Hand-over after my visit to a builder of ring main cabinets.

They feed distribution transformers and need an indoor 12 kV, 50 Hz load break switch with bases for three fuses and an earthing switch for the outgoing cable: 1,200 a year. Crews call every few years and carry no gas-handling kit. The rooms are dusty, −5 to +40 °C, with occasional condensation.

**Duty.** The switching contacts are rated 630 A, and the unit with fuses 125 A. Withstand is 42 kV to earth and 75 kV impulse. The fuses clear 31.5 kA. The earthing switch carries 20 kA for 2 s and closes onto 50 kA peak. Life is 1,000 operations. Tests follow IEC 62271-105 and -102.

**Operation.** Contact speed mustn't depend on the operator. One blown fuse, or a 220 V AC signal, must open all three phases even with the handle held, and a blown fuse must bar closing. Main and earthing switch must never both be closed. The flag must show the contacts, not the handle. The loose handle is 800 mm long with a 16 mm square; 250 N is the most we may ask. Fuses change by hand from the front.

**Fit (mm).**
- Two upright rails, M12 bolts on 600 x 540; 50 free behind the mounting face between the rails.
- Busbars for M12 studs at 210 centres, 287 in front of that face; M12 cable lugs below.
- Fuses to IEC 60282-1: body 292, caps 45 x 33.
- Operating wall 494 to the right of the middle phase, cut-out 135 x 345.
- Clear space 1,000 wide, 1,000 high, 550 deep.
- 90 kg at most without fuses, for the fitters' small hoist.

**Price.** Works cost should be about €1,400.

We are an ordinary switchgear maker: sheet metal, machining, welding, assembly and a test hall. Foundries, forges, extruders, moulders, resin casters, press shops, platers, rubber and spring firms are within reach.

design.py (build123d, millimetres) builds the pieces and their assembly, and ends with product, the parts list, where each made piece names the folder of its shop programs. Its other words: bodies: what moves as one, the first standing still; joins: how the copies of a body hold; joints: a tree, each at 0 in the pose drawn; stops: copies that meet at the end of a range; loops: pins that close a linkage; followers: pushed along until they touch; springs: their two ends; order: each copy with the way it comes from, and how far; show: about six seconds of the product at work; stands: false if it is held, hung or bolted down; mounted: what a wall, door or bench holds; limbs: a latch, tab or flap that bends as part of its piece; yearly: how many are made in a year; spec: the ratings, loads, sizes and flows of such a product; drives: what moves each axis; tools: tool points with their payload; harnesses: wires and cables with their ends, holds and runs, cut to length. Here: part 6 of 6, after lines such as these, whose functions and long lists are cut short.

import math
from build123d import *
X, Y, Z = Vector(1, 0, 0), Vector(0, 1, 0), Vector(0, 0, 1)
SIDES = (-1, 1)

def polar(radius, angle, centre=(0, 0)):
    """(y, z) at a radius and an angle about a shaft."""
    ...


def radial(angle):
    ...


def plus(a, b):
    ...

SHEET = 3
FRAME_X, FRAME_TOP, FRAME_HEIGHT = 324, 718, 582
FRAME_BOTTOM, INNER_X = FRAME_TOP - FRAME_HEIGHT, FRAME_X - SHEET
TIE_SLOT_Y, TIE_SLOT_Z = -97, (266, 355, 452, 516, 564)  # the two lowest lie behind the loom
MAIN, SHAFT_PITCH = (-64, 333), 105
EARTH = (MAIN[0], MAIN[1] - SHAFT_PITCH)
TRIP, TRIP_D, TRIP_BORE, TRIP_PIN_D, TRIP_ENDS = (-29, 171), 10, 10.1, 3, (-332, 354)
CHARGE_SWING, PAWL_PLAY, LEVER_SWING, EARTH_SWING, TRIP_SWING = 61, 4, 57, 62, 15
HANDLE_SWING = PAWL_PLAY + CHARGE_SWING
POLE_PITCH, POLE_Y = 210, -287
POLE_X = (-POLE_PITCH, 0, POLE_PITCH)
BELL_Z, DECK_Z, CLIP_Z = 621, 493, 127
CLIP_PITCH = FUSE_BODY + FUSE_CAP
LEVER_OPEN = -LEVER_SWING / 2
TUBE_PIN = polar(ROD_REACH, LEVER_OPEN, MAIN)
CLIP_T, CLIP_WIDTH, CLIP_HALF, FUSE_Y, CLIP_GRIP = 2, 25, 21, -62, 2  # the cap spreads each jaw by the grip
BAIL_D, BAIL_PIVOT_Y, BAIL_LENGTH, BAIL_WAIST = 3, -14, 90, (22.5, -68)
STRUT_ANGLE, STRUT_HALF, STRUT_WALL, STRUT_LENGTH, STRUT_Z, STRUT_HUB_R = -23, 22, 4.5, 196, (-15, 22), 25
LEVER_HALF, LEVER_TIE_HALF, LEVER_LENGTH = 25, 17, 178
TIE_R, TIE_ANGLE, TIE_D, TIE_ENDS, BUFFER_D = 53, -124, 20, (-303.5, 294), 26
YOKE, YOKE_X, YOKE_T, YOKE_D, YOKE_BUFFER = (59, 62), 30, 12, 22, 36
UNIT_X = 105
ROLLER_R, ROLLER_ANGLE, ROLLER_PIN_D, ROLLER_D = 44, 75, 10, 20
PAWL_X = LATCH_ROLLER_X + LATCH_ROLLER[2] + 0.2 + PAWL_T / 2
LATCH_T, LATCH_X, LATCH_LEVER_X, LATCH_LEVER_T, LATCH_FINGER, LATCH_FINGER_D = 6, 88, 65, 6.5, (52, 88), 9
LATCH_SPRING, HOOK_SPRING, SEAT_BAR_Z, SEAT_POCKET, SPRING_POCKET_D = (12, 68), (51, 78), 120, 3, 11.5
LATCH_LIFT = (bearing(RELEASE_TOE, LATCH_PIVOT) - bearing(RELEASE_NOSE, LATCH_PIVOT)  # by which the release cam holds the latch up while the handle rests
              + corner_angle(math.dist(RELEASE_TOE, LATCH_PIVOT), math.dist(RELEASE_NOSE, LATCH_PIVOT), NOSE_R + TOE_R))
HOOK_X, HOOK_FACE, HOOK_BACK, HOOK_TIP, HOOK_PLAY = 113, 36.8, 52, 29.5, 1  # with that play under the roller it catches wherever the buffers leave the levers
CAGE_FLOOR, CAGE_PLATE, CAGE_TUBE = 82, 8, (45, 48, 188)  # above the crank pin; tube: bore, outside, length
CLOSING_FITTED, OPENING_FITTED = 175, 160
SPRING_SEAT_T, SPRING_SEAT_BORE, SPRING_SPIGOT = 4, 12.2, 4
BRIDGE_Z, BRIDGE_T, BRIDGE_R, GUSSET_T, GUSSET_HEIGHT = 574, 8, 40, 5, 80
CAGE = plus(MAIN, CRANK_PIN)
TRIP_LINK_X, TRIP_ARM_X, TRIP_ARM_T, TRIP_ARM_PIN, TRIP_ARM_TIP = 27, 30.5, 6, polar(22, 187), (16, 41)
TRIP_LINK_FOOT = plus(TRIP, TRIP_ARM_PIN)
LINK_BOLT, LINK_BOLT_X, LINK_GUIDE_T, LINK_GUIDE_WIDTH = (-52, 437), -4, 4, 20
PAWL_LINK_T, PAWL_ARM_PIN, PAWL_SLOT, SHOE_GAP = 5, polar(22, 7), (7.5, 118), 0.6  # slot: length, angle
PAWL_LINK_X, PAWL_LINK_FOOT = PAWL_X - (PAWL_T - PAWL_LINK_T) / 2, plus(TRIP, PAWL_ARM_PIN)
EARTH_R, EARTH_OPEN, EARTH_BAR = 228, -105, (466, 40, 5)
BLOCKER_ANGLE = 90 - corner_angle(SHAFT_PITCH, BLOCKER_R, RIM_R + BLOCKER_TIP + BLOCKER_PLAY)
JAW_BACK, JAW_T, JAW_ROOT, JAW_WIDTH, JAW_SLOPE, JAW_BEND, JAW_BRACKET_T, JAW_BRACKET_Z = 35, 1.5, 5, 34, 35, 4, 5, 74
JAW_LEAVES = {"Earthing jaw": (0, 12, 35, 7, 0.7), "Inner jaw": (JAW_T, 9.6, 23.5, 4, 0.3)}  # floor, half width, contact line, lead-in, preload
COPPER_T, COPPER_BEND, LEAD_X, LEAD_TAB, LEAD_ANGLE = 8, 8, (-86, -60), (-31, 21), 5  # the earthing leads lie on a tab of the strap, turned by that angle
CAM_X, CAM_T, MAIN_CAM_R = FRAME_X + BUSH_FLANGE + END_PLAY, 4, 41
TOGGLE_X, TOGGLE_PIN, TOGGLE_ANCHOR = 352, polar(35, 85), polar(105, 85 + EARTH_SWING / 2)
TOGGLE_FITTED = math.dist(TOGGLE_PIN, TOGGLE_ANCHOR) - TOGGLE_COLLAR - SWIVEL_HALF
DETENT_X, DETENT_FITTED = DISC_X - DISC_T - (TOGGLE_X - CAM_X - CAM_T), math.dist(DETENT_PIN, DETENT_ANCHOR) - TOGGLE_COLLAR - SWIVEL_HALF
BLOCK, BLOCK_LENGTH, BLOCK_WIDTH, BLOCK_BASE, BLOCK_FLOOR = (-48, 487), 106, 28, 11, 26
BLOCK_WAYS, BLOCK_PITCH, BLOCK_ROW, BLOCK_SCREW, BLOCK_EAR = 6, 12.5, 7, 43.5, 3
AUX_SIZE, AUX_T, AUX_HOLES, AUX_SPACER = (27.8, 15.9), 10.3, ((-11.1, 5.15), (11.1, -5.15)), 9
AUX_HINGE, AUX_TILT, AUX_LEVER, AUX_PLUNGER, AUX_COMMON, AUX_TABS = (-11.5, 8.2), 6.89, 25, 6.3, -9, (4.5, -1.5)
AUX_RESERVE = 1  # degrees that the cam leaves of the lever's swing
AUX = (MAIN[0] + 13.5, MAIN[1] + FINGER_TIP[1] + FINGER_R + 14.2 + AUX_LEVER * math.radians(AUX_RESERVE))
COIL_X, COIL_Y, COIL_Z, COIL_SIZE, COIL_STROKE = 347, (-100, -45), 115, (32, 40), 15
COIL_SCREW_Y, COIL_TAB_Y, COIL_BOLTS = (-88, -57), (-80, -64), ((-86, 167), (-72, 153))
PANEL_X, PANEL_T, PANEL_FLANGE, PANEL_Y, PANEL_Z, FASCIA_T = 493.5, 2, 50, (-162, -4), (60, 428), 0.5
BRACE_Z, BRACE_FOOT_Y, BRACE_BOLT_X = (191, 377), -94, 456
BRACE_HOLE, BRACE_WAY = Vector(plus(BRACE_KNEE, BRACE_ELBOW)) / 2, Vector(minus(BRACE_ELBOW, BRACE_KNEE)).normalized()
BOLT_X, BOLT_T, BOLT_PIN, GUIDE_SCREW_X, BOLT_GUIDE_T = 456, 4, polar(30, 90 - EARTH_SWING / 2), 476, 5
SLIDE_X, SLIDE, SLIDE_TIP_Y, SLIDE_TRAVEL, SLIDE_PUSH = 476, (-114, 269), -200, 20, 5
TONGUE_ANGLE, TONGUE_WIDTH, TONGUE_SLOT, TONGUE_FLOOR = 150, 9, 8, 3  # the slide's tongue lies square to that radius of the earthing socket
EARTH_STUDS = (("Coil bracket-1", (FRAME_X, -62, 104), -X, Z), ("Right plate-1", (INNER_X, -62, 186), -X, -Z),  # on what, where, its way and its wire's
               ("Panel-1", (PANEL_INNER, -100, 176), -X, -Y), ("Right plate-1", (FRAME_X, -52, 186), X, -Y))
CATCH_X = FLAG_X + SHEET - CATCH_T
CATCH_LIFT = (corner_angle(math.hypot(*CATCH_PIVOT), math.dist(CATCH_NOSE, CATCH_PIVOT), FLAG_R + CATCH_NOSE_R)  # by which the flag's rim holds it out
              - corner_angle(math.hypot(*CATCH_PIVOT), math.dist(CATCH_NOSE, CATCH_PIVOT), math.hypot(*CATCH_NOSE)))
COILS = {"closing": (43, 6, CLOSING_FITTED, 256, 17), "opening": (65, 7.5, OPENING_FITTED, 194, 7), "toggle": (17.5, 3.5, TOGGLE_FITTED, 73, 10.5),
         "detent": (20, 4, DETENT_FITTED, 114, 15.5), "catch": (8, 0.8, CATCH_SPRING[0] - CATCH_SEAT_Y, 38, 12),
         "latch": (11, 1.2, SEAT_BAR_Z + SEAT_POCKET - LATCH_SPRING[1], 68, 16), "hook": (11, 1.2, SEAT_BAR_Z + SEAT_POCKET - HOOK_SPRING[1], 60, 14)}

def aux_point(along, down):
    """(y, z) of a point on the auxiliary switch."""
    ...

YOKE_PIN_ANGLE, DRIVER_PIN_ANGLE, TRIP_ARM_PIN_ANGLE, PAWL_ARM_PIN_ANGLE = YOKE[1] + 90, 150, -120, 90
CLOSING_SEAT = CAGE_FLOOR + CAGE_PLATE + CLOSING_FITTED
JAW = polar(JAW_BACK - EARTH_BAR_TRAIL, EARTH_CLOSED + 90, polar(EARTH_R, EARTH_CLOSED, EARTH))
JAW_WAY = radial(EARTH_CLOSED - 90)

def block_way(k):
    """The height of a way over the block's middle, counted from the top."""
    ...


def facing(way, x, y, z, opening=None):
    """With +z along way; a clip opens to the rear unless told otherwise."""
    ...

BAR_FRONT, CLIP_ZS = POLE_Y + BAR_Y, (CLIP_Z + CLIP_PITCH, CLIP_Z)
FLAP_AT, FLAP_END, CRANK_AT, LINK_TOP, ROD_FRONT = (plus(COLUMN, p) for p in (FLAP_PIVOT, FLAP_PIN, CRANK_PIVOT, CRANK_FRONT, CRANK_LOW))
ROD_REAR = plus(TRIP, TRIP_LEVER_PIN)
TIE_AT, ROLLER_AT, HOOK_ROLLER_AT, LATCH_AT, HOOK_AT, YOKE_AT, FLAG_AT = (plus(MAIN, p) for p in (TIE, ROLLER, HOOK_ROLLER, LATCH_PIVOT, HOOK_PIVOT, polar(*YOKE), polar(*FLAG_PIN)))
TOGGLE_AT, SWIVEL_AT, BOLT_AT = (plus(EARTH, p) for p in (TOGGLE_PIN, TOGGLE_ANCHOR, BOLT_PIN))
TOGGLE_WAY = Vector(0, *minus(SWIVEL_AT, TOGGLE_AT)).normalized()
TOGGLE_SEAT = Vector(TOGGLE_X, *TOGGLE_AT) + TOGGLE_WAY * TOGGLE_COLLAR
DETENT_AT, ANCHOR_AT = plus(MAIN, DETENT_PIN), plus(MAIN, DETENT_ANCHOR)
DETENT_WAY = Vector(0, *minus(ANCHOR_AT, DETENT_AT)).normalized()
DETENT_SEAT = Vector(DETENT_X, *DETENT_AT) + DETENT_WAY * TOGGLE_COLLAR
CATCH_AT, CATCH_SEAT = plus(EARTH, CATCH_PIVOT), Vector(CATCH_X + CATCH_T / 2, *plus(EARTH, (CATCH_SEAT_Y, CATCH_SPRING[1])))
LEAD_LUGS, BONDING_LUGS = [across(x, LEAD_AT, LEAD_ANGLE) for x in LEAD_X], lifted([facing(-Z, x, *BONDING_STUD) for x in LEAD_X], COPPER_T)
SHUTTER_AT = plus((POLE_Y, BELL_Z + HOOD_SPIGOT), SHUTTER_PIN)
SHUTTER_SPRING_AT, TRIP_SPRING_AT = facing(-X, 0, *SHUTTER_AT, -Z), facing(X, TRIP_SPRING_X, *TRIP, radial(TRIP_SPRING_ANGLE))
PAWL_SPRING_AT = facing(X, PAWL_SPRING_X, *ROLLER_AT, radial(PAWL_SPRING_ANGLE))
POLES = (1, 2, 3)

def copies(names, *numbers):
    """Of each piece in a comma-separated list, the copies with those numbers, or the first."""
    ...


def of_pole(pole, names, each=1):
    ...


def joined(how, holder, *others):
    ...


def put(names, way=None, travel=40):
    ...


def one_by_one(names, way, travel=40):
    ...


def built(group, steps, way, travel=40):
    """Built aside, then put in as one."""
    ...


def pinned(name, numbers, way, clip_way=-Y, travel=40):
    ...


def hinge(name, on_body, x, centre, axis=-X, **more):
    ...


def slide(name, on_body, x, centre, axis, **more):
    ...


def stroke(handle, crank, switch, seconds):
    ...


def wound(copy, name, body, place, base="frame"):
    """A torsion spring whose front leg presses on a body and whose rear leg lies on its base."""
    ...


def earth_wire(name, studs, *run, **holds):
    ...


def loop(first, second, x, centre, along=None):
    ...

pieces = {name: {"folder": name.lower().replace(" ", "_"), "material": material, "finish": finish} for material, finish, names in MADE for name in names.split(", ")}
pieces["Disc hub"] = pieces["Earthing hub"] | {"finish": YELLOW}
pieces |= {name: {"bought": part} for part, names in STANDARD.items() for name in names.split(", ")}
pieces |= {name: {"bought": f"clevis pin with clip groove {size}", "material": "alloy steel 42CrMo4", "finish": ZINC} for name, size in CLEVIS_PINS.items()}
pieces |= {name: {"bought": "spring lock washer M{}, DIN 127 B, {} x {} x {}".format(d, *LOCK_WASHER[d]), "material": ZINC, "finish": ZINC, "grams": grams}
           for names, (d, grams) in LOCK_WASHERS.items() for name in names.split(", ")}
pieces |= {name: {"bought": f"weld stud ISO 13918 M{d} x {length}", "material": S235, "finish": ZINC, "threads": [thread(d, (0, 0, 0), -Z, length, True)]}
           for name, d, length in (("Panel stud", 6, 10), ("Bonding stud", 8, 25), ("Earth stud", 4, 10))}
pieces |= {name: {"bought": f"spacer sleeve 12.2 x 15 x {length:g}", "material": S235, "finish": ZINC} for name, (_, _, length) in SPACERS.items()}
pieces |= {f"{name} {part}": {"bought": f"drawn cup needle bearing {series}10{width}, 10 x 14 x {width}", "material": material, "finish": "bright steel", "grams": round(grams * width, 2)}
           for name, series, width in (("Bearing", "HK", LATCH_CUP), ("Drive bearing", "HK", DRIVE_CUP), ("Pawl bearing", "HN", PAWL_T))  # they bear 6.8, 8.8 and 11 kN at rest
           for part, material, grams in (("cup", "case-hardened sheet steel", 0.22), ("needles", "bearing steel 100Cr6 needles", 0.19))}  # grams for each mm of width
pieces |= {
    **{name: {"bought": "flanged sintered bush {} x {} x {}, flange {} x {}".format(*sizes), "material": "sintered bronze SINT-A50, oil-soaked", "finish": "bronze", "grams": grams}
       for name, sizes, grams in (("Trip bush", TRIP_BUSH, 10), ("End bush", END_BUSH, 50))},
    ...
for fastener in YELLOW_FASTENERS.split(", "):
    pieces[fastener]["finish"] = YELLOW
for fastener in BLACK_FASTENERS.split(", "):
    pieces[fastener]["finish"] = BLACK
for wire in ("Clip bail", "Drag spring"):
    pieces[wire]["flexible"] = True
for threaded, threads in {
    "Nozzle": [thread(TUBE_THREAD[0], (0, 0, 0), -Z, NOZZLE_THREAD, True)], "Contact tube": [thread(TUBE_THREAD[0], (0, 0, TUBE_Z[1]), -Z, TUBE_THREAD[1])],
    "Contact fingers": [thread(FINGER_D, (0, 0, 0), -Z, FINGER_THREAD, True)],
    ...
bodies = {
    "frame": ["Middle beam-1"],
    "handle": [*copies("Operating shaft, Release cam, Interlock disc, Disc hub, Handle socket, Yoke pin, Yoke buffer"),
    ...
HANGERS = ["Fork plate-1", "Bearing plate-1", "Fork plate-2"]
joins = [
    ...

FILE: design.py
    *[[plate, post, "weld"] for plate in copies("Cage floor, Opening seat") for post in ("Cage strap-1", "Cage strap-2", "Cage tube-1")],
    *joined("weld", "Lower tie-1", *copies("Bonding stud", 1, 2)), *joined("weld", "Earthing hub-1", "Earthing arm-1"), *joined("weld", "Earthing hub-2", *copies("Earthing arm", 2, 3)),
    *joined("weld", "Toggle crank-1", "Cam hub-3", "Toggle stud-1"),
    *joined("weld", "Interlock disc-1", "Disc hub-1", "Toggle stud-2"), *joined("weld", "Earthing disc-1", "Disc hub-2"),
    *joined("weld", "Flag rod-1", "Position flag-1"), *joined("weld", "Earthing socket-1", "Earthing flag-1", "Bolt crank-1"), *joined("weld", "Bolt crank-1", "Bolt stud-1"),
    *joined("weld", "Panel-1", *copies("Panel stud", 1, 2, 3, 4), "Slide post-1", "Drag post-1", "Catch stud-1", "Spring stud-1"), *joined("glue", "Panel-1", "Fascia-1"), *joined("press", "Lock slide-1", "Slide pin-1"),
    *[[f"Earth stud-{k}", holder, "weld"] for k, (holder, *_) in enumerate(EARTH_STUDS, 1)],
]

joints = [
    # With a trip standing, from the coil or a blown fuse, the handle runs idle; else it takes the charging crank along after 4 degrees
    hinge("handle", "frame", 0, MAIN, range=[0, HANDLE_SWING], after={"trip coil": COIL_STROKE}, holds_by=["Detent spring-1", "Detent rod-1"]),
    hinge("detent rod", "handle", DETENT_X, DETENT_AT),
    slide("detent swivel", "detent rod", DETENT_X, ANCHOR_AT, DETENT_WAY),
    hinge("charging crank", "frame", UNIT_X, MAIN, range=[0, CHARGE_SWING]),
    hinge("pawl", "charging crank", PAWL_X, ROLLER_AT, range=[-2, 36]),
    hinge("switch", "frame", 0, MAIN, range=[0, LEVER_SWING], after={"charging crank": CHARGE_SWING}),
    hinge("cage", "charging crank", UNIT_X, CAGE),
    hinge("closing rod", "switch", UNIT_X, CAGE),
    hinge("trip latch", "frame", LATCH_X, LATCH_AT, X, range=[-LATCH_LIFT, 13]),  # pawl, latch and hook have no stop beyond what the rollers lift them
    hinge("closing hook", "frame", HOOK_X, HOOK_AT, X, range=[-8, 10]),
    slide("trip coil", "frame", COIL_X, (COIL_Y[0], COIL_Z), Y, range=[0, COIL_STROKE]),
    hinge("trip shaft", "frame", 0, TRIP, X, range=[0, TRIP_SWING]),
    hinge("trip link", "trip shaft", TRIP_LINK_X, TRIP_LINK_FOOT),
    hinge("pawl link", "trip shaft", PAWL_LINK_X, PAWL_LINK_FOOT),
    hinge("earthing", "frame", 0, EARTH, range=[0, EARTH_SWING], holds_by=["Toggle spring-1", "Toggle rod-1"]),  # past centre at both stops with 16 Nm; the open blade's weight asks 0.7
    hinge("toggle rod", "earthing", TOGGLE_X, TOGGLE_AT),
    slide("toggle swivel", "toggle rod", TOGGLE_X, SWIVEL_AT, TOGGLE_WAY),
    hinge("door bolt", "earthing", BOLT_X, BOLT_AT),
    slide("lock slide", "frame", SLIDE_X, SLIDE, -Y, range=[-SLIDE_PUSH, SLIDE_TRAVEL], holds_by=["Wave washer-1", "Lock slide-1"]),  # set to drag with 8 N; the catch's spring pushes it back to 0 with 20
    hinge("earthing catch", "frame", CATCH_X, CATCH_AT, range=[-CATCH_LIFT, 5]),
    hinge("aux cam", "frame", CAM_X, MAIN),
    hinge("aux lever", "frame", CAM_X, aux_point(*AUX_HINGE), X, range=[0.1 - AUX_RESERVE, AUX_TILT - AUX_RESERVE]),
]
loops = [
    loop("cage", "frame", UNIT_X, (CAGE[0], BRIDGE_Z + BRIDGE_T / 2), Z),
    loop("cage", "closing rod", UNIT_X, plus(CAGE, (0, CLOSING_SEAT + SPRING_SEAT_T / 2)), Z),
    loop("aux cam", "switch", CAM_X, FLAG_AT),
    loop("pawl link", "frame", PAWL_LINK_X, HOOK_AT, radial(PAWL_SLOT[1])),
    loop("trip link", "frame", TRIP_LINK_X + SHEET / 2, LINK_BOLT, Z),
    loop("trip shaft", "trip coil", COIL_X, (TRIP[0], COIL_Z), Z),
    loop("toggle swivel", "frame", INNER_X, SWIVEL_AT),
    loop("detent swivel", "frame", -INNER_X, ANCHOR_AT),
    loop("door bolt", "frame", BOLT_X, (PANEL_Y[0] + 4, EARTH[1]), Y),
]
limbs = [{"name": f"{leaf} {name.lower()} {pole}", "of": f"{name}-{pole}", "box": [[-JAW_WIDTH, min(0, s * 14), JAW_ROOT], [JAW_WIDTH, max(0, s * 14), JAW_BACK + 10]],
          "at": (facing(JAW_WAY, x, *JAW) * Pos(0, s * half, JAW_ROOT)).position, "axis": X * -s, "range": [0, math.degrees((preload + 0.1) / (contact - JAW_ROOT))]}
         for pole, x in zip(POLES, POLE_X) for name, (_, half, contact, _, preload) in JAW_LEAVES.items() for s, leaf in zip(SIDES, ("upper", "lower"))]
for pole, pole_x in zip(POLES, POLE_X):
    rod, tube, pull, crank, link, flap = (f"{name} {pole}" for name in ("lever rod", "contact", "trip rod", "bell crank", "striker link", "striker flap"))
    upper, lower = 2 * pole - 1, 2 * pole
    bodies |= {
        rod: copies("Lever rod", pole), tube: copies("Contact tube, Tube clevis, Guide shoe, Closing buffer, Spider, Arcing socket, Socket spring, Nozzle, Tube pin, Tube pin clip", pole) + of_pole(pole, "Arcing tip", 4),
        pull: copies("Trip rod", pole), crank: [*copies("Bell crank", pole), *copies("Link pin, Link pin clip", lower), *copies("Rod pin, Rod pin clip", upper)],
        link: copies("Striker link", pole), flap: [*copies("Striker flap", pole), *copies("Link pin, Link pin clip", upper)],
        f"bail {upper}": copies("Clip bail", upper), f"bail {lower}": copies("Clip bail", lower), f"shutter {pole}": copies("Shutter", pole),
    }
    joins += [
        *joined("overmould", f"Bell-{pole}", *of_pole(pole, "Bell insert", 2)), *joined("overmould", f"Column-{pole}", *of_pole(pole, "Clip insert, Post insert", 2)),
        *joined("overmould", f"Support-{pole}", f"Contact housing-{pole}", *of_pole(pole, "Deck insert", 4)), *joined("overmould", f"Lever-{pole}", f"Lever guide-{pole}"),
        *joined("press", f"Terminal seat-{pole}", f"Arcing pin-{pole}"), *joined("press", f"Spider-{pole}", *copies("Contact tube, Arcing socket", pole)),
        *joined("solder", f"Arcing socket-{pole}", *of_pole(pole, "Arcing tip", 4)),  # silver-brazed by induction at the free ends, with the jaws' roots in a cooled collet
        *joined("solder", f"Contact tube-{pole}", f"Tube clevis-{pole}"), *joined("glue", f"Piston stem-{pole}", *copies("Piston, Column", pole)),
        *joined("snap", f"Contact tube-{pole}", f"Guide shoe-{pole}"), *joined("press", f"Contact tube-{pole}", *copies("Closing buffer, Nozzle", pole)), *joined("press", f"Piston stem-{pole}", f"Opening buffer-{pole}"),
        *joined("glue", f"Opening buffer-{pole}", f"Buffer plate-{pole}"), *joined("press", f"Back plate-{pole}", *of_pole(pole, "Support dowel", 2)),
    ]
    joints += [
        slide(rod, "switch", pole_x, polar(LEVER_LENGTH - 10, LEVER_OPEN, MAIN), radial(LEVER_OPEN)), slide(tube, "frame", pole_x, (POLE_Y, DECK_Z), Z),
        hinge(f"shutter {pole}", "frame", pole_x, SHUTTER_AT, range=[0, 110]),  # it has no stop beyond where the tube pushes it
        hinge(pull, "trip shaft", pole_x, ROD_REAR), hinge(crank, "frame", pole_x, CRANK_AT), hinge(link, crank, pole_x, LINK_TOP), hinge(flap, "frame", pole_x, FLAP_AT, X),
        *[hinge(f"bail {k}", "frame", pole_x, (BAR_FRONT + BAIL_PIVOT_Y, z), range=swing, holds_by=copies("Clip bail, Fuse clip", k))
          for k, z, swing in zip((upper, lower), CLIP_ZS, ([-102, 84], [-94, 102]))],
    ]
    loops += [loop(rod, tube, pole_x, TUBE_PIN), loop(pull, crank, pole_x, ROD_FRONT), loop(link, flap, pole_x, FLAP_END)]


# The opening spring is pinned down on its cage under a press, and freed when the operating shaft is in. The closing spring then goes in free, and its nut draws it down.
# The two toggles go on in a fitter's clamp. Contacts, guides, rods, pins and rollers are greased.


def cast_over(inserts, casting):
    return [put(inserts), put(casting, Z)]


def pole_steps(pole):
    """A pole is built in a fixture, slid onto its lever, and dowelled and bolted through the open back of the middle beam."""
    one, two, four = (lambda names, each=each: of_pole(pole, names, each) for each in (1, 2, 4))
    contact = [put(one("Terminal seat")), *one_by_one(one("Arcing pin, Contact fingers"), -Z, 80), {"put": one("Garter spring"), "in_place": "opened"}, put(one("Terminal stud"), Z)]
    shutter = [put(one("Diaphragm")), *one_by_one(one("Shutter, Shutter spring"), Z), *pinned("Shutter pin", [pole], X, Z, 70)]
    bell = [*cast_over(two("Bell insert"), one("Bell")), *built(f"fixed contact {pole}", contact, -Z, 300), put(four("Seat washer"), Z), put(four("Seat screw"), Z),
            *one_by_one(one("Terminal washer, Terminal lock washer, Terminal nut"), Z)]
    socket = [put(one("Spider")), put(one("Arcing socket"), Z), put(four("Arcing tip"), Z), {"put": one("Socket spring"), "in_place": "opened"}]
    tube = [put(one("Contact tube")), put(one("Tube clevis"), -Z), *built(f"socket {pole}", socket, Z, 60), put(one("Guide shoe"), -Z), put(one("Closing buffer"), Z, 380),
            put(one("Nozzle"), Z), put(one("Lever rod"), Y), *pinned("Tube pin", [pole], X, Z)]
    piston = [put(one("Piston")), *one_by_one(one("Piston ring, Valve disc, Valve washer, Valve screw"), Z), *one_by_one(one("Piston stem, Buffer plate, Opening buffer"), -Z, 50)]
    linkage = [put(one("Bell crank")), put(one("Striker link"), X), put(one("Striker flap"), -X), *pinned("Link pin", [2 * pole - 1, 2 * pole], -X, Y)]
    jaw = [put(one("Jaw bracket")), put(one("Earthing jaw"), JAW_WAY), *one_by_one(one("Inner jaw, Jaw plate"), X), *one_by_one(one("Jaw washer, Jaw screw"), -JAW_WAY)]
    column = [*cast_over(two("Clip insert, Post insert"), one("Column")), *built(f"piston {pole}", piston, Z, 320)]
    whole = [*cast_over(one("Contact housing") + four("Deck insert"), one("Support")), *one_by_one(one("Guide band, Louvre band"), -Z, 60), put(one("Upper bar"), -Z, 80), put(four("Bar washer"), -Z, 80), put(four("Bar screw"), -Z, 80),
             *built(f"tube {pole}", tube, -Z, 220), *built(f"column {pole}", column, -Z, 380),
             *[{"put": four(name)[k::2], "path": [Z * -30, Y * s * 24, Z * -80]} for name in ("Column washer", "Column screw") for k, s in enumerate(SIDES)],
             put(one("Clamp plate"), Z, 90), put(one("Hood"), Z, 140), *built(f"shutter {pole}", shutter, Z), *built(f"bell {pole}", bell, Z)]
    return [*built(f"pole {pole}", whole, radial(LEVER_OPEN), 200),
            put(two("Support dowel"), Y, 80), put(two("Support washer"), Y, 80), put(two("Support bolt"), Y, 100),
            put(two("Bell washer"), Z), put(two("Bell bolt"), Z),
            put(one("Strut screw"), X, 60), put(one("Strut nut"), -X), *built(f"linkage {pole}", linkage, -Z, 120),
            put(one("Crank screw"), X, 70), put(one("Crank nut"), -X), *pinned("Flap pin", [pole], X, -Y, 70),
            {"put": one("Trip rod"), "path": [X * -4.4, radial(-70) * 100]}, *pinned("Rod pin", [2 * pole - 1], X, Y), *pinned("Rod pin", [2 * pole], X, Y),
            put(one("Lower terminal"), radial(3), 90), *built(f"jaw {pole}", jaw, -Z), put(two("Bracket screw washer"), -Y), put(two("Bracket screw"), -Y), put(two("Bracket washer"), Y, 12), put(two("Bracket nut"), Y, 12),
            put(two("Post washer"), -Z), put(two("Post screw"), -Z), put(two("Fuse clip"), -Y, 90), put(two("Clip washer"), -Y, 110), put(two("Clip bolt"), -Y, 130), put(two("Clip bail"), -Y, 100)]


frame_steps = [
    put(["Middle beam-1"]), put([*HANGERS, "Stop bar-1", "Earth lug-1"], -Z), put(["Seat bar-1", *copies("Beam rib", 1, 2), *copies("Back plate", *POLES)], Y, 70), put(["Left plate-1"], -X, 60),
    put(["Top beam-1"], X), put(["Right plate-1"], X, 60), put(["Lower tie-1"], -Z), put(["Trip lug-1"], Z), put(copies("Bonding stud", 1, 2), -Z), put(["Earth stud-2"], -X), put(["Earth stud-4"], X),
    put(["Spring bridge-1"], -Y), put(copies("Bridge gusset", 1, 2), -Y), put(["Swivel boss-1", *copies("Stop block", 1, 2)], -X), put(["Swivel boss-2"], X),
    put(copies("End boss", 1, 2), X), put(["Shaft bush-3", *copies("Trip bush", 1, 3)], -X), put([*copies("End bush", 1, 2), *copies("Shaft bush", 1, 2, 4, 5), "Trip bush-2"], X),
]
trip_steps = [
    put([*copies("Trip lever", *POLES), *copies("Trip arm, Pawl arm, Trip collar")], Y), put(["Trip spring-1"], -Y), put(["Trip shaft-1"], X, 700), put(copies("Trip shaft clip", 1, 2), Z, 15), put(["Coil lever-1"], X),
    put(copies("Trip cross pin", 1, 2, 3, 5, 7), -Y), put(["Trip cross pin-6"], radial(PAWL_ARM_PIN_ANGLE), 20), put(["Trip cross pin-4"], radial(TRIP_ARM_PIN_ANGLE + 180), 20), put(["Collar screw-1"], Z, 20), *pinned("Arm pin", [1], X, Y, 15),
]
link_guide = [put(["Link guide-1"]), *one_by_one(copies("Link lock nut, Link bolt"), -X, 50), *one_by_one(copies("Trip link, Link nut"), X)]
lever = lambda pole, way, travel: built(f"lever {pole}", cast_over(copies("Lever guide", pole), copies("Lever", pole)), way, travel)
cage = [put(["Cage floor-1"]), put(["Cage tube-1"], Z), put(["Cage strap-1"], -X), put(["Cage strap-2"], X), *one_by_one(copies("Opening seat, Opening spring"), Z, 200)]
driver = [put(["Driver-1"]), *built("drive roller", [put(["Drive roller-1"]), put(copies("Drive bearing cup, Drive bearing needles"), X)], -Y), put(["Driver pin-1"], X)]
charging_plate = lambda k, way, travel: built(f"charging plate {k}", [put(copies("Charging plate", k)), put(copies("Crank bush", k), -way)], way, travel)
lever_set = [
    put(["Tie bar-1"]), put(copies("Output plate", 1, 2), X, 220), *built("driver", driver, radial(30), 80), put(["Hook roller-1"], Y),
    *built("closing rod", [put(["Rod eye-1"]), put(["Closing rod-1"], Z)], -Y),
    *pinned("Catch pin", [1], X, Y), put(["Output pin-1"], X), put(["Eye pin-1"], -Y), *charging_plate(1, -X, 410), *charging_plate(2, X, 200),
    {"put": ["Pawl spring-1"], "path": [X * -6, Z * 50]}, *built("pawl", [put(["Pawl-1"]), put(copies("Pawl bearing cup, Pawl bearing needles"), X)], radial(ROLLER_ANGLE + 45), 60),
    *built("latch roller", [put(["Latch roller-1"]), put(copies("Bearing cup, Bearing needles"), X)], radial(ROLLER_ANGLE + 45)),
    put(["Trigger roller-1"], radial(ROLLER_ANGLE + 45)), *pinned("Roller pin", [1], X, -Y, 60),
    *built("cage", cage, Z, 280), *pinned("Cage pin", [1], -X), *pinned("Cage pin", [2], X), put(["Release cam-1"], -X),
    put(["Tie buffer-2"], X, 170), *lever(2, -X, 350), put(["Tie buffer-1"], -X, 280), *lever(1, -X, 140), *lever(3, X, 130), put(["Tie crank-1"], -X), put(["Tie pin-4"], radial(TIE_ANGLE + 90)),
    put(copies("Lever screw", *POLES), -radial(LEVER_OPEN)), put(copies("Tie pin", *POLES), -Z), put(copies("Tie stud", 1, 2), Z), put(["Tie bracket-1"], Z), put(copies("Tie nut", 1, 2), Z),
]
yoke = [put(["Yoke pin-1"]), *one_by_one(copies("Yoke buffer, Yoke spacer, Yoke arm"), -X, 70), *one_by_one(copies("Yoke spacer, Yoke arm", 2), X)]
drive_steps = [
    *built("link guide", link_guide, -Y, 120), put(copies("Guide bolt", 1, 2), -Z), put(copies("Guide nut", 1, 2), Z, 20),
    {"group": "lever set", "steps": lever_set}, {"put": ["@lever set"], "path": [Z * -88, Y * -14 + Z * -12, Y * -250]}, *trip_steps,
    *one_by_one(copies("Trip latch, Latch spacer"), radial(160), 90), *pinned("Latch pin", [1], X, -Y, 110),
    *built("yoke", yoke, radial(YOKE[1]), 150), put(copies("Spacer ring", 1, 2, 3, 5), -Z, 200), put(["Spacer ring-4"], -Z, 200),
    put(copies("Left sleeve, Long sleeve, Short sleeve, Right sleeve"), Z, 60), put(["Cam hub-2"], -Y, 80), put(["Operating shaft-1"], X, 700),
    put(copies("Cross pin", 1, 2), radial(YOKE_PIN_ANGLE), 100), put(copies("Cross pin", 3, 4), radial(DRIVER_PIN_ANGLE), 45), put(["Hub screw-2"], Z),
    put(["Closing hook-1"], Y), {"put": ["Pawl link-1"], "path": [Z * 16, Y * 70]}, *pinned("Pawl link pin", [1], X),
    put(copies("Hook spacer, Link spacer, Hook end spacer"), Y), *pinned("Latch pin", [2], X, -Y, 110), put(copies("Latch spring, Hook spring"), Y, 60),
    put(["Closing spring-1"], Z, 330), *one_by_one(copies("Closing seat, Closing nut"), Z, 160),
]
blade = [put(["Earthing bar-1"]), *built("left arm", [put(["Earthing hub-1"]), put(["Earthing arm-1"], -X)], Z), put(["Earthing strap-1"], X),
         *built("right arm", [put(["Earthing hub-2"]), put(["Earthing arm-2"], -X), put(["Earthing arm-3"], X)], Z), put([*copies("Earthing screw", 1, 2, 3), "Strap screw-1"], radial(EARTH_OPEN)),
         put(copies("Earthing nut", 1, 2, 3), -radial(EARTH_OPEN)), *one_by_one(copies("Lead washer, Lead nut", 3), -radial(EARTH_OPEN)),
         put(copies("Lead bolt", 1, 2), radial(LEAD_ANGLE)), *one_by_one(copies("Lead washer, Lead nut", 1, 2), -radial(LEAD_ANGLE))]
hubbed = lambda group, way, plate, *more: built(group, [put([plate]), put([*more], way)], way, 132)
earthing_steps = [
    *one_by_one(["Earth terminal-1", *copies("Lead washer", 4, 5), *copies("Bonding nut", 1, 2)], -Z),
    *built("earthing blade", blade, -Y, 150), put(copies("Strut", *POLES), radial(STRUT_ANGLE), 200), put(["Blocking cam-1"], -Y, 80), put(["Earthing shaft-1"], X, 720),
    put(copies("Cross pin", 7, 8), radial(EARTH_OPEN + 90), 45), put(["Cross pin-11"], radial(BLOCKER_ANGLE - 90), 45),
    *hubbed("main disc", -X, *copies("Interlock disc, Disc hub"), "Toggle stud-2"), *hubbed("earthing disc", -X, "Earthing disc-1", "Disc hub-2"), put(["Cross pin-6"], Z, 45), put(["Cross pin-10"], -Z, 45),
    *one_by_one(["Main cam-1", "Cam hub-1"], X, 132), *hubbed("toggle crank", X, "Toggle crank-1", "Cam hub-3", "Toggle stud-1"), put(["Hub screw-1"], Z, 36), put(["Hub screw-3"], -Z, 36),
    put(["Panel stay-1"], Y), *one_by_one(copies("Stay bolt", 1, 2), X, 60), *[{"put": [nut], "path": [X * -60, Y * 50]} for nut in copies("Stay nut", 1, 2)],
    {"group": "toggle", "steps": [put(["Toggle rod-1"]), *one_by_one(copies("Toggle spring, Toggle swivel"), TOGGLE_WAY, 90)]}, {"put": ["@toggle"], "path": [X * 70, TOGGLE_WAY * -200]},
    *built("detent", [put(["Detent rod-1"]), *one_by_one(copies("Detent spring, Detent swivel"), DETENT_WAY, 130)], -X, 70),
    put(copies("Toggle stud clip", 1, 2), -Y, 15), put(copies("Toggle swivel clip", 1, 2), Z, 15),
]
earthing_socket = [put(["Earthing socket-1"]), put(["Bolt crank-1"], -X), *one_by_one(["Bolt stud-1", "Earthing flag-1"], X, 50),
                   {"put": ["Door bolt-1"], "path": [X * 8, Z * 50]}, put(["Bolt stud clip-1"], Z, 15)]
panel = [put(["Panel-1"]), put([*copies("Panel stud", 1, 2, 3, 4), "Slide post-1", "Drag post-1", "Earth stud-3", "Catch stud-1"], -X), put(["Spring stud-1"], Y), put(["Fascia-1"], X),
         put(["Catch spring-1"], Y), put(["Earthing catch-1"], -X), put(["Catch stud clip-1"], -Y, 15),
         {"put": ["Lock slide-1"], "path": [Y * -103.3, radial(TONGUE_ANGLE - 90) * 50, Y * -20]}, put(["Bolt guide-1"], -X), put(["Guide screw-1"], -Y),
         *built("main socket", [put(["Position flag-1"]), *one_by_one(copies("Flag rod, Handle socket"), -X)], -X, 60),
         {"group": "earthing socket", "steps": earthing_socket}, {"put": ["@earthing socket"], "path": [X * -2, Y * 41, Z * -20, X * -80], "aside": {"Lock slide-1": Y * 33}},
         put(copies("Standoff", 1, 2), -X), *one_by_one(copies("Slide pin, Wave washer, Slide screw"), -X)]
trip_coil = [put(["Coil bracket-1"]), put(["Earth stud-1"], -X), put(copies("Coil frame, Coil winding, Coil plunger"), X), put(copies("Coil washer", 1, 2), -Z), put(copies("Coil screw", 1, 2), -Z)]
panel_steps = [
    *built("trip coil", trip_coil, -Z, 90), put(copies("Coil bolt", 1, 2), X), put(copies("Coil nut", 1, 2), -X),
    put([*copies("Block base, Block body"), *copies("Block link", *range(1, BLOCK_WAYS + 1))], X), put(copies("Block screw, Aux spacer", 1, 2), X),
    put(copies("Aux body, Aux lever"), X), put(copies("Aux screw", 1, 2), X), put(copies("Aux washer", 1, 2), -X), put(copies("Aux nut", 1, 2), -X),
    *[{"put": [nut], "path": [X * -15, Y * 25, X * -40, Y * 50]} for nut in copies("Block nut", 1, 2)],
    *built("panel", panel, X, 180), put(["Flag nut-1"], -X, 15), put(["Cross pin-5"], Z, 45), put(["Cross pin-9"], -Z, 45),
    *one_by_one(copies("Standoff bolt", 1, 2), -X, 50), put(copies("Stay nut", 3, 4), -X),
    *[{"put": [brace], "path": [X * -30, Y * -120]} for brace in copies("Panel brace", 1, 2)], put(copies("Brace bolt", 1, 2), X), put(copies("Brace nut", 1, 2), -X, 15),
    put(copies("Flange washer", 1, 2), -Y), put(copies("Flange bolt", 1, 2), -Y), *[{"put": [nut], "path": [Y * 15, Z * s * 150]} for s, nut in zip(SIDES, copies("Flange nut", 1, 2))],
    *one_by_one(["Drag nut-2", "Drag spring-1", "Drag nut-1"], -X, 16),
    *[step for k, (_, _, way, _) in enumerate(EARTH_STUDS, 1) for step in one_by_one(copies("Earth lock washer, Earth nut", k), way, 15)],
]

# Supplies. 12 kV, 125 A: bars to the upper studs, cables from the lower terminals. 220 V AC, 1 A, fused in the cabinet: ways 4 and 5, for the trip coil
# in series with the auxiliary switch, which breaks it once the contacts are open. Earthing switch, 20 kA for 2 s: bar, copper strap, two leads of 95 mm2
# and the earth terminal, which takes the cabinet's earth bar. Protective earth: the cabinet's bolt in the earth lug,
# bronze bushes on all three shafts, and wires to the coil's bracket and the panel, which the powder coat would otherwise insulate.
# Each ring lug lies under its washer, which is drawn without room for it
LOOM_X, LOOM_Y, AUX_X, TAB_X, TAB_Z = FRAME_X + 3, TIE_SLOT_Y - 6, FRAME_X + AUX_SPACER + AUX_T / 2, COIL_X + 5, COIL_Z + COIL_SIZE[1] / 2 + 11
harnesses = [
    {"name": "Trip circuit",
     "ends": {**{f"way{k}": {"on": f"Block link-{k}", "by": "fork M4", "at": [FRAME_X + BLOCK_FLOOR + 1, BLOCK[0] - BLOCK_ROW, BLOCK[1] + block_way(k)], "out": -Y, "row": X} for k in (4, 5)},
              **{f"coil{k}": {"on": "Coil frame-1", "by": "spade 6.3", "at": [TAB_X, y, TAB_Z], "out": Z} for k, y in enumerate(COIL_TAB_Y, 1)},
              "com": {"on": "Aux body-1", "by": "flag", "at": [AUX_X, *aux_point(AUX_COMMON, -13)], "out": -Y},
              "nc": {"on": "Aux body-1", "by": "spade 4.8", "at": [AUX_X, *aux_point(15, AUX_TABS[0])], "out": -Y}},
     "holds": {**{name: {"tie": "Right plate-1", "at": [LOOM_X, LOOM_Y, z], "along": Z} for name, z in zip(("low", "middle", "high"), TIE_SLOT_Z)},
               "aux": {"at": [LOOM_X, LOOM_Y, AUX[1] + 28], "along": Z}, "foot": {"at": [LOOM_X + 4, LOOM_Y - 2, TAB_Z + 18], "along": Z}},
     "runs": [["way4", 65, "high"], ["way5", 57, "high"], ["high", 17, "aux", 81, "middle", 90, "low", 103, "foot"], ["aux", 68, "com"], ["aux", 50, "nc"],
              *[{"via": ["foot", length, [LOOM_X + 16, LOOM_Y - 4 * k, TAB_Z - 3], [TAB_X + 5 + 5 * k, LOOM_Y, TAB_Z + 14], [TAB_X + 2 + 3 * k, (LOOM_Y + y) / 2, TAB_Z + 28 + 4 * k], f"coil{k + 1}"], "dressed": True}
                for k, (y, length) in enumerate(zip(COIL_TAB_Y, (78, 101)))]],
     "wires": [["TRIP", "way4.1", "coil1.1", "1 mm2 red", 1], ["COIL", "coil2.1", "com.1", "1 mm2 red", 1], ["RETURN", "nc.1", "way5.1", "1 mm2 red", 1]]},
    earth_wire("Coil earth", EARTH_STUDS[:2], 64),
    earth_wire("Panel earth", EARTH_STUDS[2:], 125, "brace", 92, brace={"tie": "Panel brace-1", "at": BRACE_HOLE + Z.cross(BRACE_WAY) * 4.5 + Vector(FRAME_X, 0, BRACE_Z[0]), "along": BRACE_WAY}),
    *[{"name": f"Earthing lead {k}",  # its lugs are DIN 46234 8-95
       "ends": {"blade": {"on": f"Lead bolt-{k}", "by": "ring M8", "mm2": 95, "at": lug.position, "out": radial(LEAD_ANGLE - 90), "row": radial(LEAD_ANGLE)},
                "frame": {"on": f"Bonding stud-{k}", "by": "ring M8", "mm2": 95, "at": stud.position, "out": -Y, "row": -Z}},
       "runs": [["blade", 203, "frame"]],  # no longer, or the loop comes within 120 of the live jaw
       "wires": [["PE", "blade.1", "frame.1", "95 mm2 black silicone flex"]]} for k, (lug, stud) in enumerate(zip(LEAD_LUGS, BONDING_LUGS), 1)],
]

product = {
    "name": "Indoor 12 kV load break switch with fuse bases and earthing switch",
    "yearly": 1200,
    "pieces": pieces,
    "bodies": bodies,
    "joins": joins,
    "joints": joints,
    "loops": loops,
    "limbs": limbs,

    "stops": [*[{"joint": "handle", "at": end, "between": ["Interlock disc-1", "Stop block-1"]} for end in (0, HANDLE_SWING)],
              *[{"joint": "earthing", "at": end, "between": ["Earthing disc-1", "Stop block-2"]} for end in (0, EARTH_SWING)],
              *[{"joint": "switch", "at": end, "between": copies("Tie buffer, Fork plate", 2)} for end in (0, LEVER_SWING)],
              {"joint": "charging crank", "at": 0, "between": ["Charging plate-1", "Tie bar-1"]},
              *[{"joint": "lock slide", "at": end, "between": copies("Lock slide, Slide screw")} for end in (-SLIDE_PUSH, SLIDE_TRAVEL)],
              *[{"joint": "trip coil", "at": end, "between": copies("Coil plunger, Coil frame")} for end in (0, COIL_STROKE)]],
    "followers": [
        {"joint": "trip latch", "between": ["Trip latch-1", "Latch roller-1", "Release cam-1", "Trip link-1", "Tie bar-1"], "toward": -1},
        {"joint": "closing hook", "between": ["Closing hook-1", "Trigger roller-1", "Hook roller-1", "Driver-1"], "toward": -1},
        {"joint": "pawl", "between": ["Pawl-1", "Driver-1", "Drive roller-1", "Pawl link-1"], "toward": -1},
        {"joint": "aux lever", "between": ["Aux lever-1", "Main cam-1"], "toward": 1},
        {"joint": "earthing catch", "between": ["Earthing catch-1", "Earthing flag-1", "Slide pin-1"], "toward": -1},
        *[{"joint": f"shutter {pole}", "between": copies("Shutter, Nozzle, Contact tube, Diaphragm", pole), "toward": -1} for pole in POLES],
        *[{"joint": limb["name"], "between": [limb["name"], "Earthing bar-1"], "toward": -1} for limb in limbs],
    ],
    "springs": [
        {"copy": "Closing spring-1", "from": ["cage", [UNIT_X, *plus(CAGE, (0, CAGE_FLOOR + CAGE_PLATE))]], "to": ["closing rod", [UNIT_X, *plus(CAGE, (0, CLOSING_SEAT))]]},
        {"copy": "Opening spring-1", "from": ["cage", [UNIT_X, CAGE[0], BRIDGE_Z - OPENING_FITTED]], "to": ["frame", [UNIT_X, CAGE[0], BRIDGE_Z]]},
        *[{"copy": copy, "from": [body, [x, *plus(MAIN, seat)]], "to": ["frame", [x, *plus(MAIN, (seat[0], SEAT_BAR_Z + SEAT_POCKET))]]}
          for copy, body, x, seat in (("Latch spring-1", "trip latch", LATCH_X + LATCH_T / 2, LATCH_SPRING), ("Hook spring-1", "closing hook", HOOK_X, HOOK_SPRING))],
        {"copy": "Toggle spring-1", "from": ["toggle rod", TOGGLE_SEAT], "to": ["toggle swivel", TOGGLE_SEAT + TOGGLE_WAY * TOGGLE_FITTED]},
        {"copy": "Detent spring-1", "from": ["detent rod", DETENT_SEAT], "to": ["detent swivel", DETENT_SEAT + DETENT_WAY * DETENT_FITTED]},
        {"copy": "Catch spring-1", "from": ["frame", CATCH_SEAT], "to": ["earthing catch", CATCH_SEAT + Y * COILS["catch"][2]]},
        wound("Trip spring-1", "trip", "trip shaft", TRIP_SPRING_AT), wound("Pawl spring-1", "pawl", "pawl", PAWL_SPRING_AT, "charging crank"),
        *[wound(f"Shutter spring-{pole}", "shutter", f"shutter {pole}", Pos(x, 0, 0) * SHUTTER_SPRING_AT) for pole, x in zip(POLES, POLE_X)],
    ],
    "drives": [{"joint": "trip coil", "by": ["Coil frame-1", "Coil plunger-1"], "rated": 40, "peak": 80, "speed": 700, "brake": False}],
    "tools": [{"on": f"Fuse clip-{2 * pole}", "at": [x, BAR_FRONT + FUSE_Y, CLIP_Z], "payload_kg": 2.3} for pole, x in zip(POLES, POLE_X)],  # a fuse link of 125 A
    "harnesses": harnesses,
    "order": [*frame_steps, *drive_steps, *earthing_steps, *panel_steps, *[step for pole in POLES for step in pole_steps(pole)]],
    "show": [stroke(PAWL_PLAY, 0, 0, 0.2), stroke(HANDLE_SWING, CHARGE_SWING, 0, 1.2), stroke(HANDLE_SWING, CHARGE_SWING, LEVER_SWING, 0.5), stroke(PAWL_PLAY + LEVER_SWING, LEVER_SWING, LEVER_SWING, 0.4),
             {"move": {"trip coil": COIL_STROKE}, "seconds": 0.4}, stroke(PAWL_PLAY + LEVER_SWING, 0, 0, 0.5), {"move": {"trip coil": 0}, "seconds": 0.3}, stroke(0, 0, 0, 0.7),
             {"move": {"earthing": EARTH_SWING}, "seconds": 1}, {"move": {"lock slide": -SLIDE_PUSH}, "seconds": 0.3}, {"move": {"earthing": 0}, "seconds": 0.8}, {"move": {"lock slide": 0}, "seconds": 0.2}],
    "stands": False,
    "mounted": ["Left plate-1", "Right plate-1"],  # on the cabinet's two upright rails, between which the open earthing bar stands 22 behind the mounting face
    "spec": {"volts": 12000, "amps": 125, "hz": 50, "ka": 31.5, "bil_kv": 75, "watts_lost": 14, "cooling": "AN", "ip": "IP00", "grams": 70000, "size": [872, 459, 902],
             "loads": [{"joint": joint, "newton_metres": 200} for joint in ("handle", "earthing")],  # 250 N on the loose handle of 800
             "swap": {"pull": -Y, "grip": "Clip bail-1", "release": "bail 1", "live": False, "tools": False},
             "mates": [["Fuse clip-1", "HV clips 292", [POLE_X[0], BAR_FRONT + FUSE_Y, CLIP_Z + CLIP_PITCH / 2], Z], ["Terminal stud-1", "stud M12"], ["Lower terminal-1", "lug M12"]]},
}
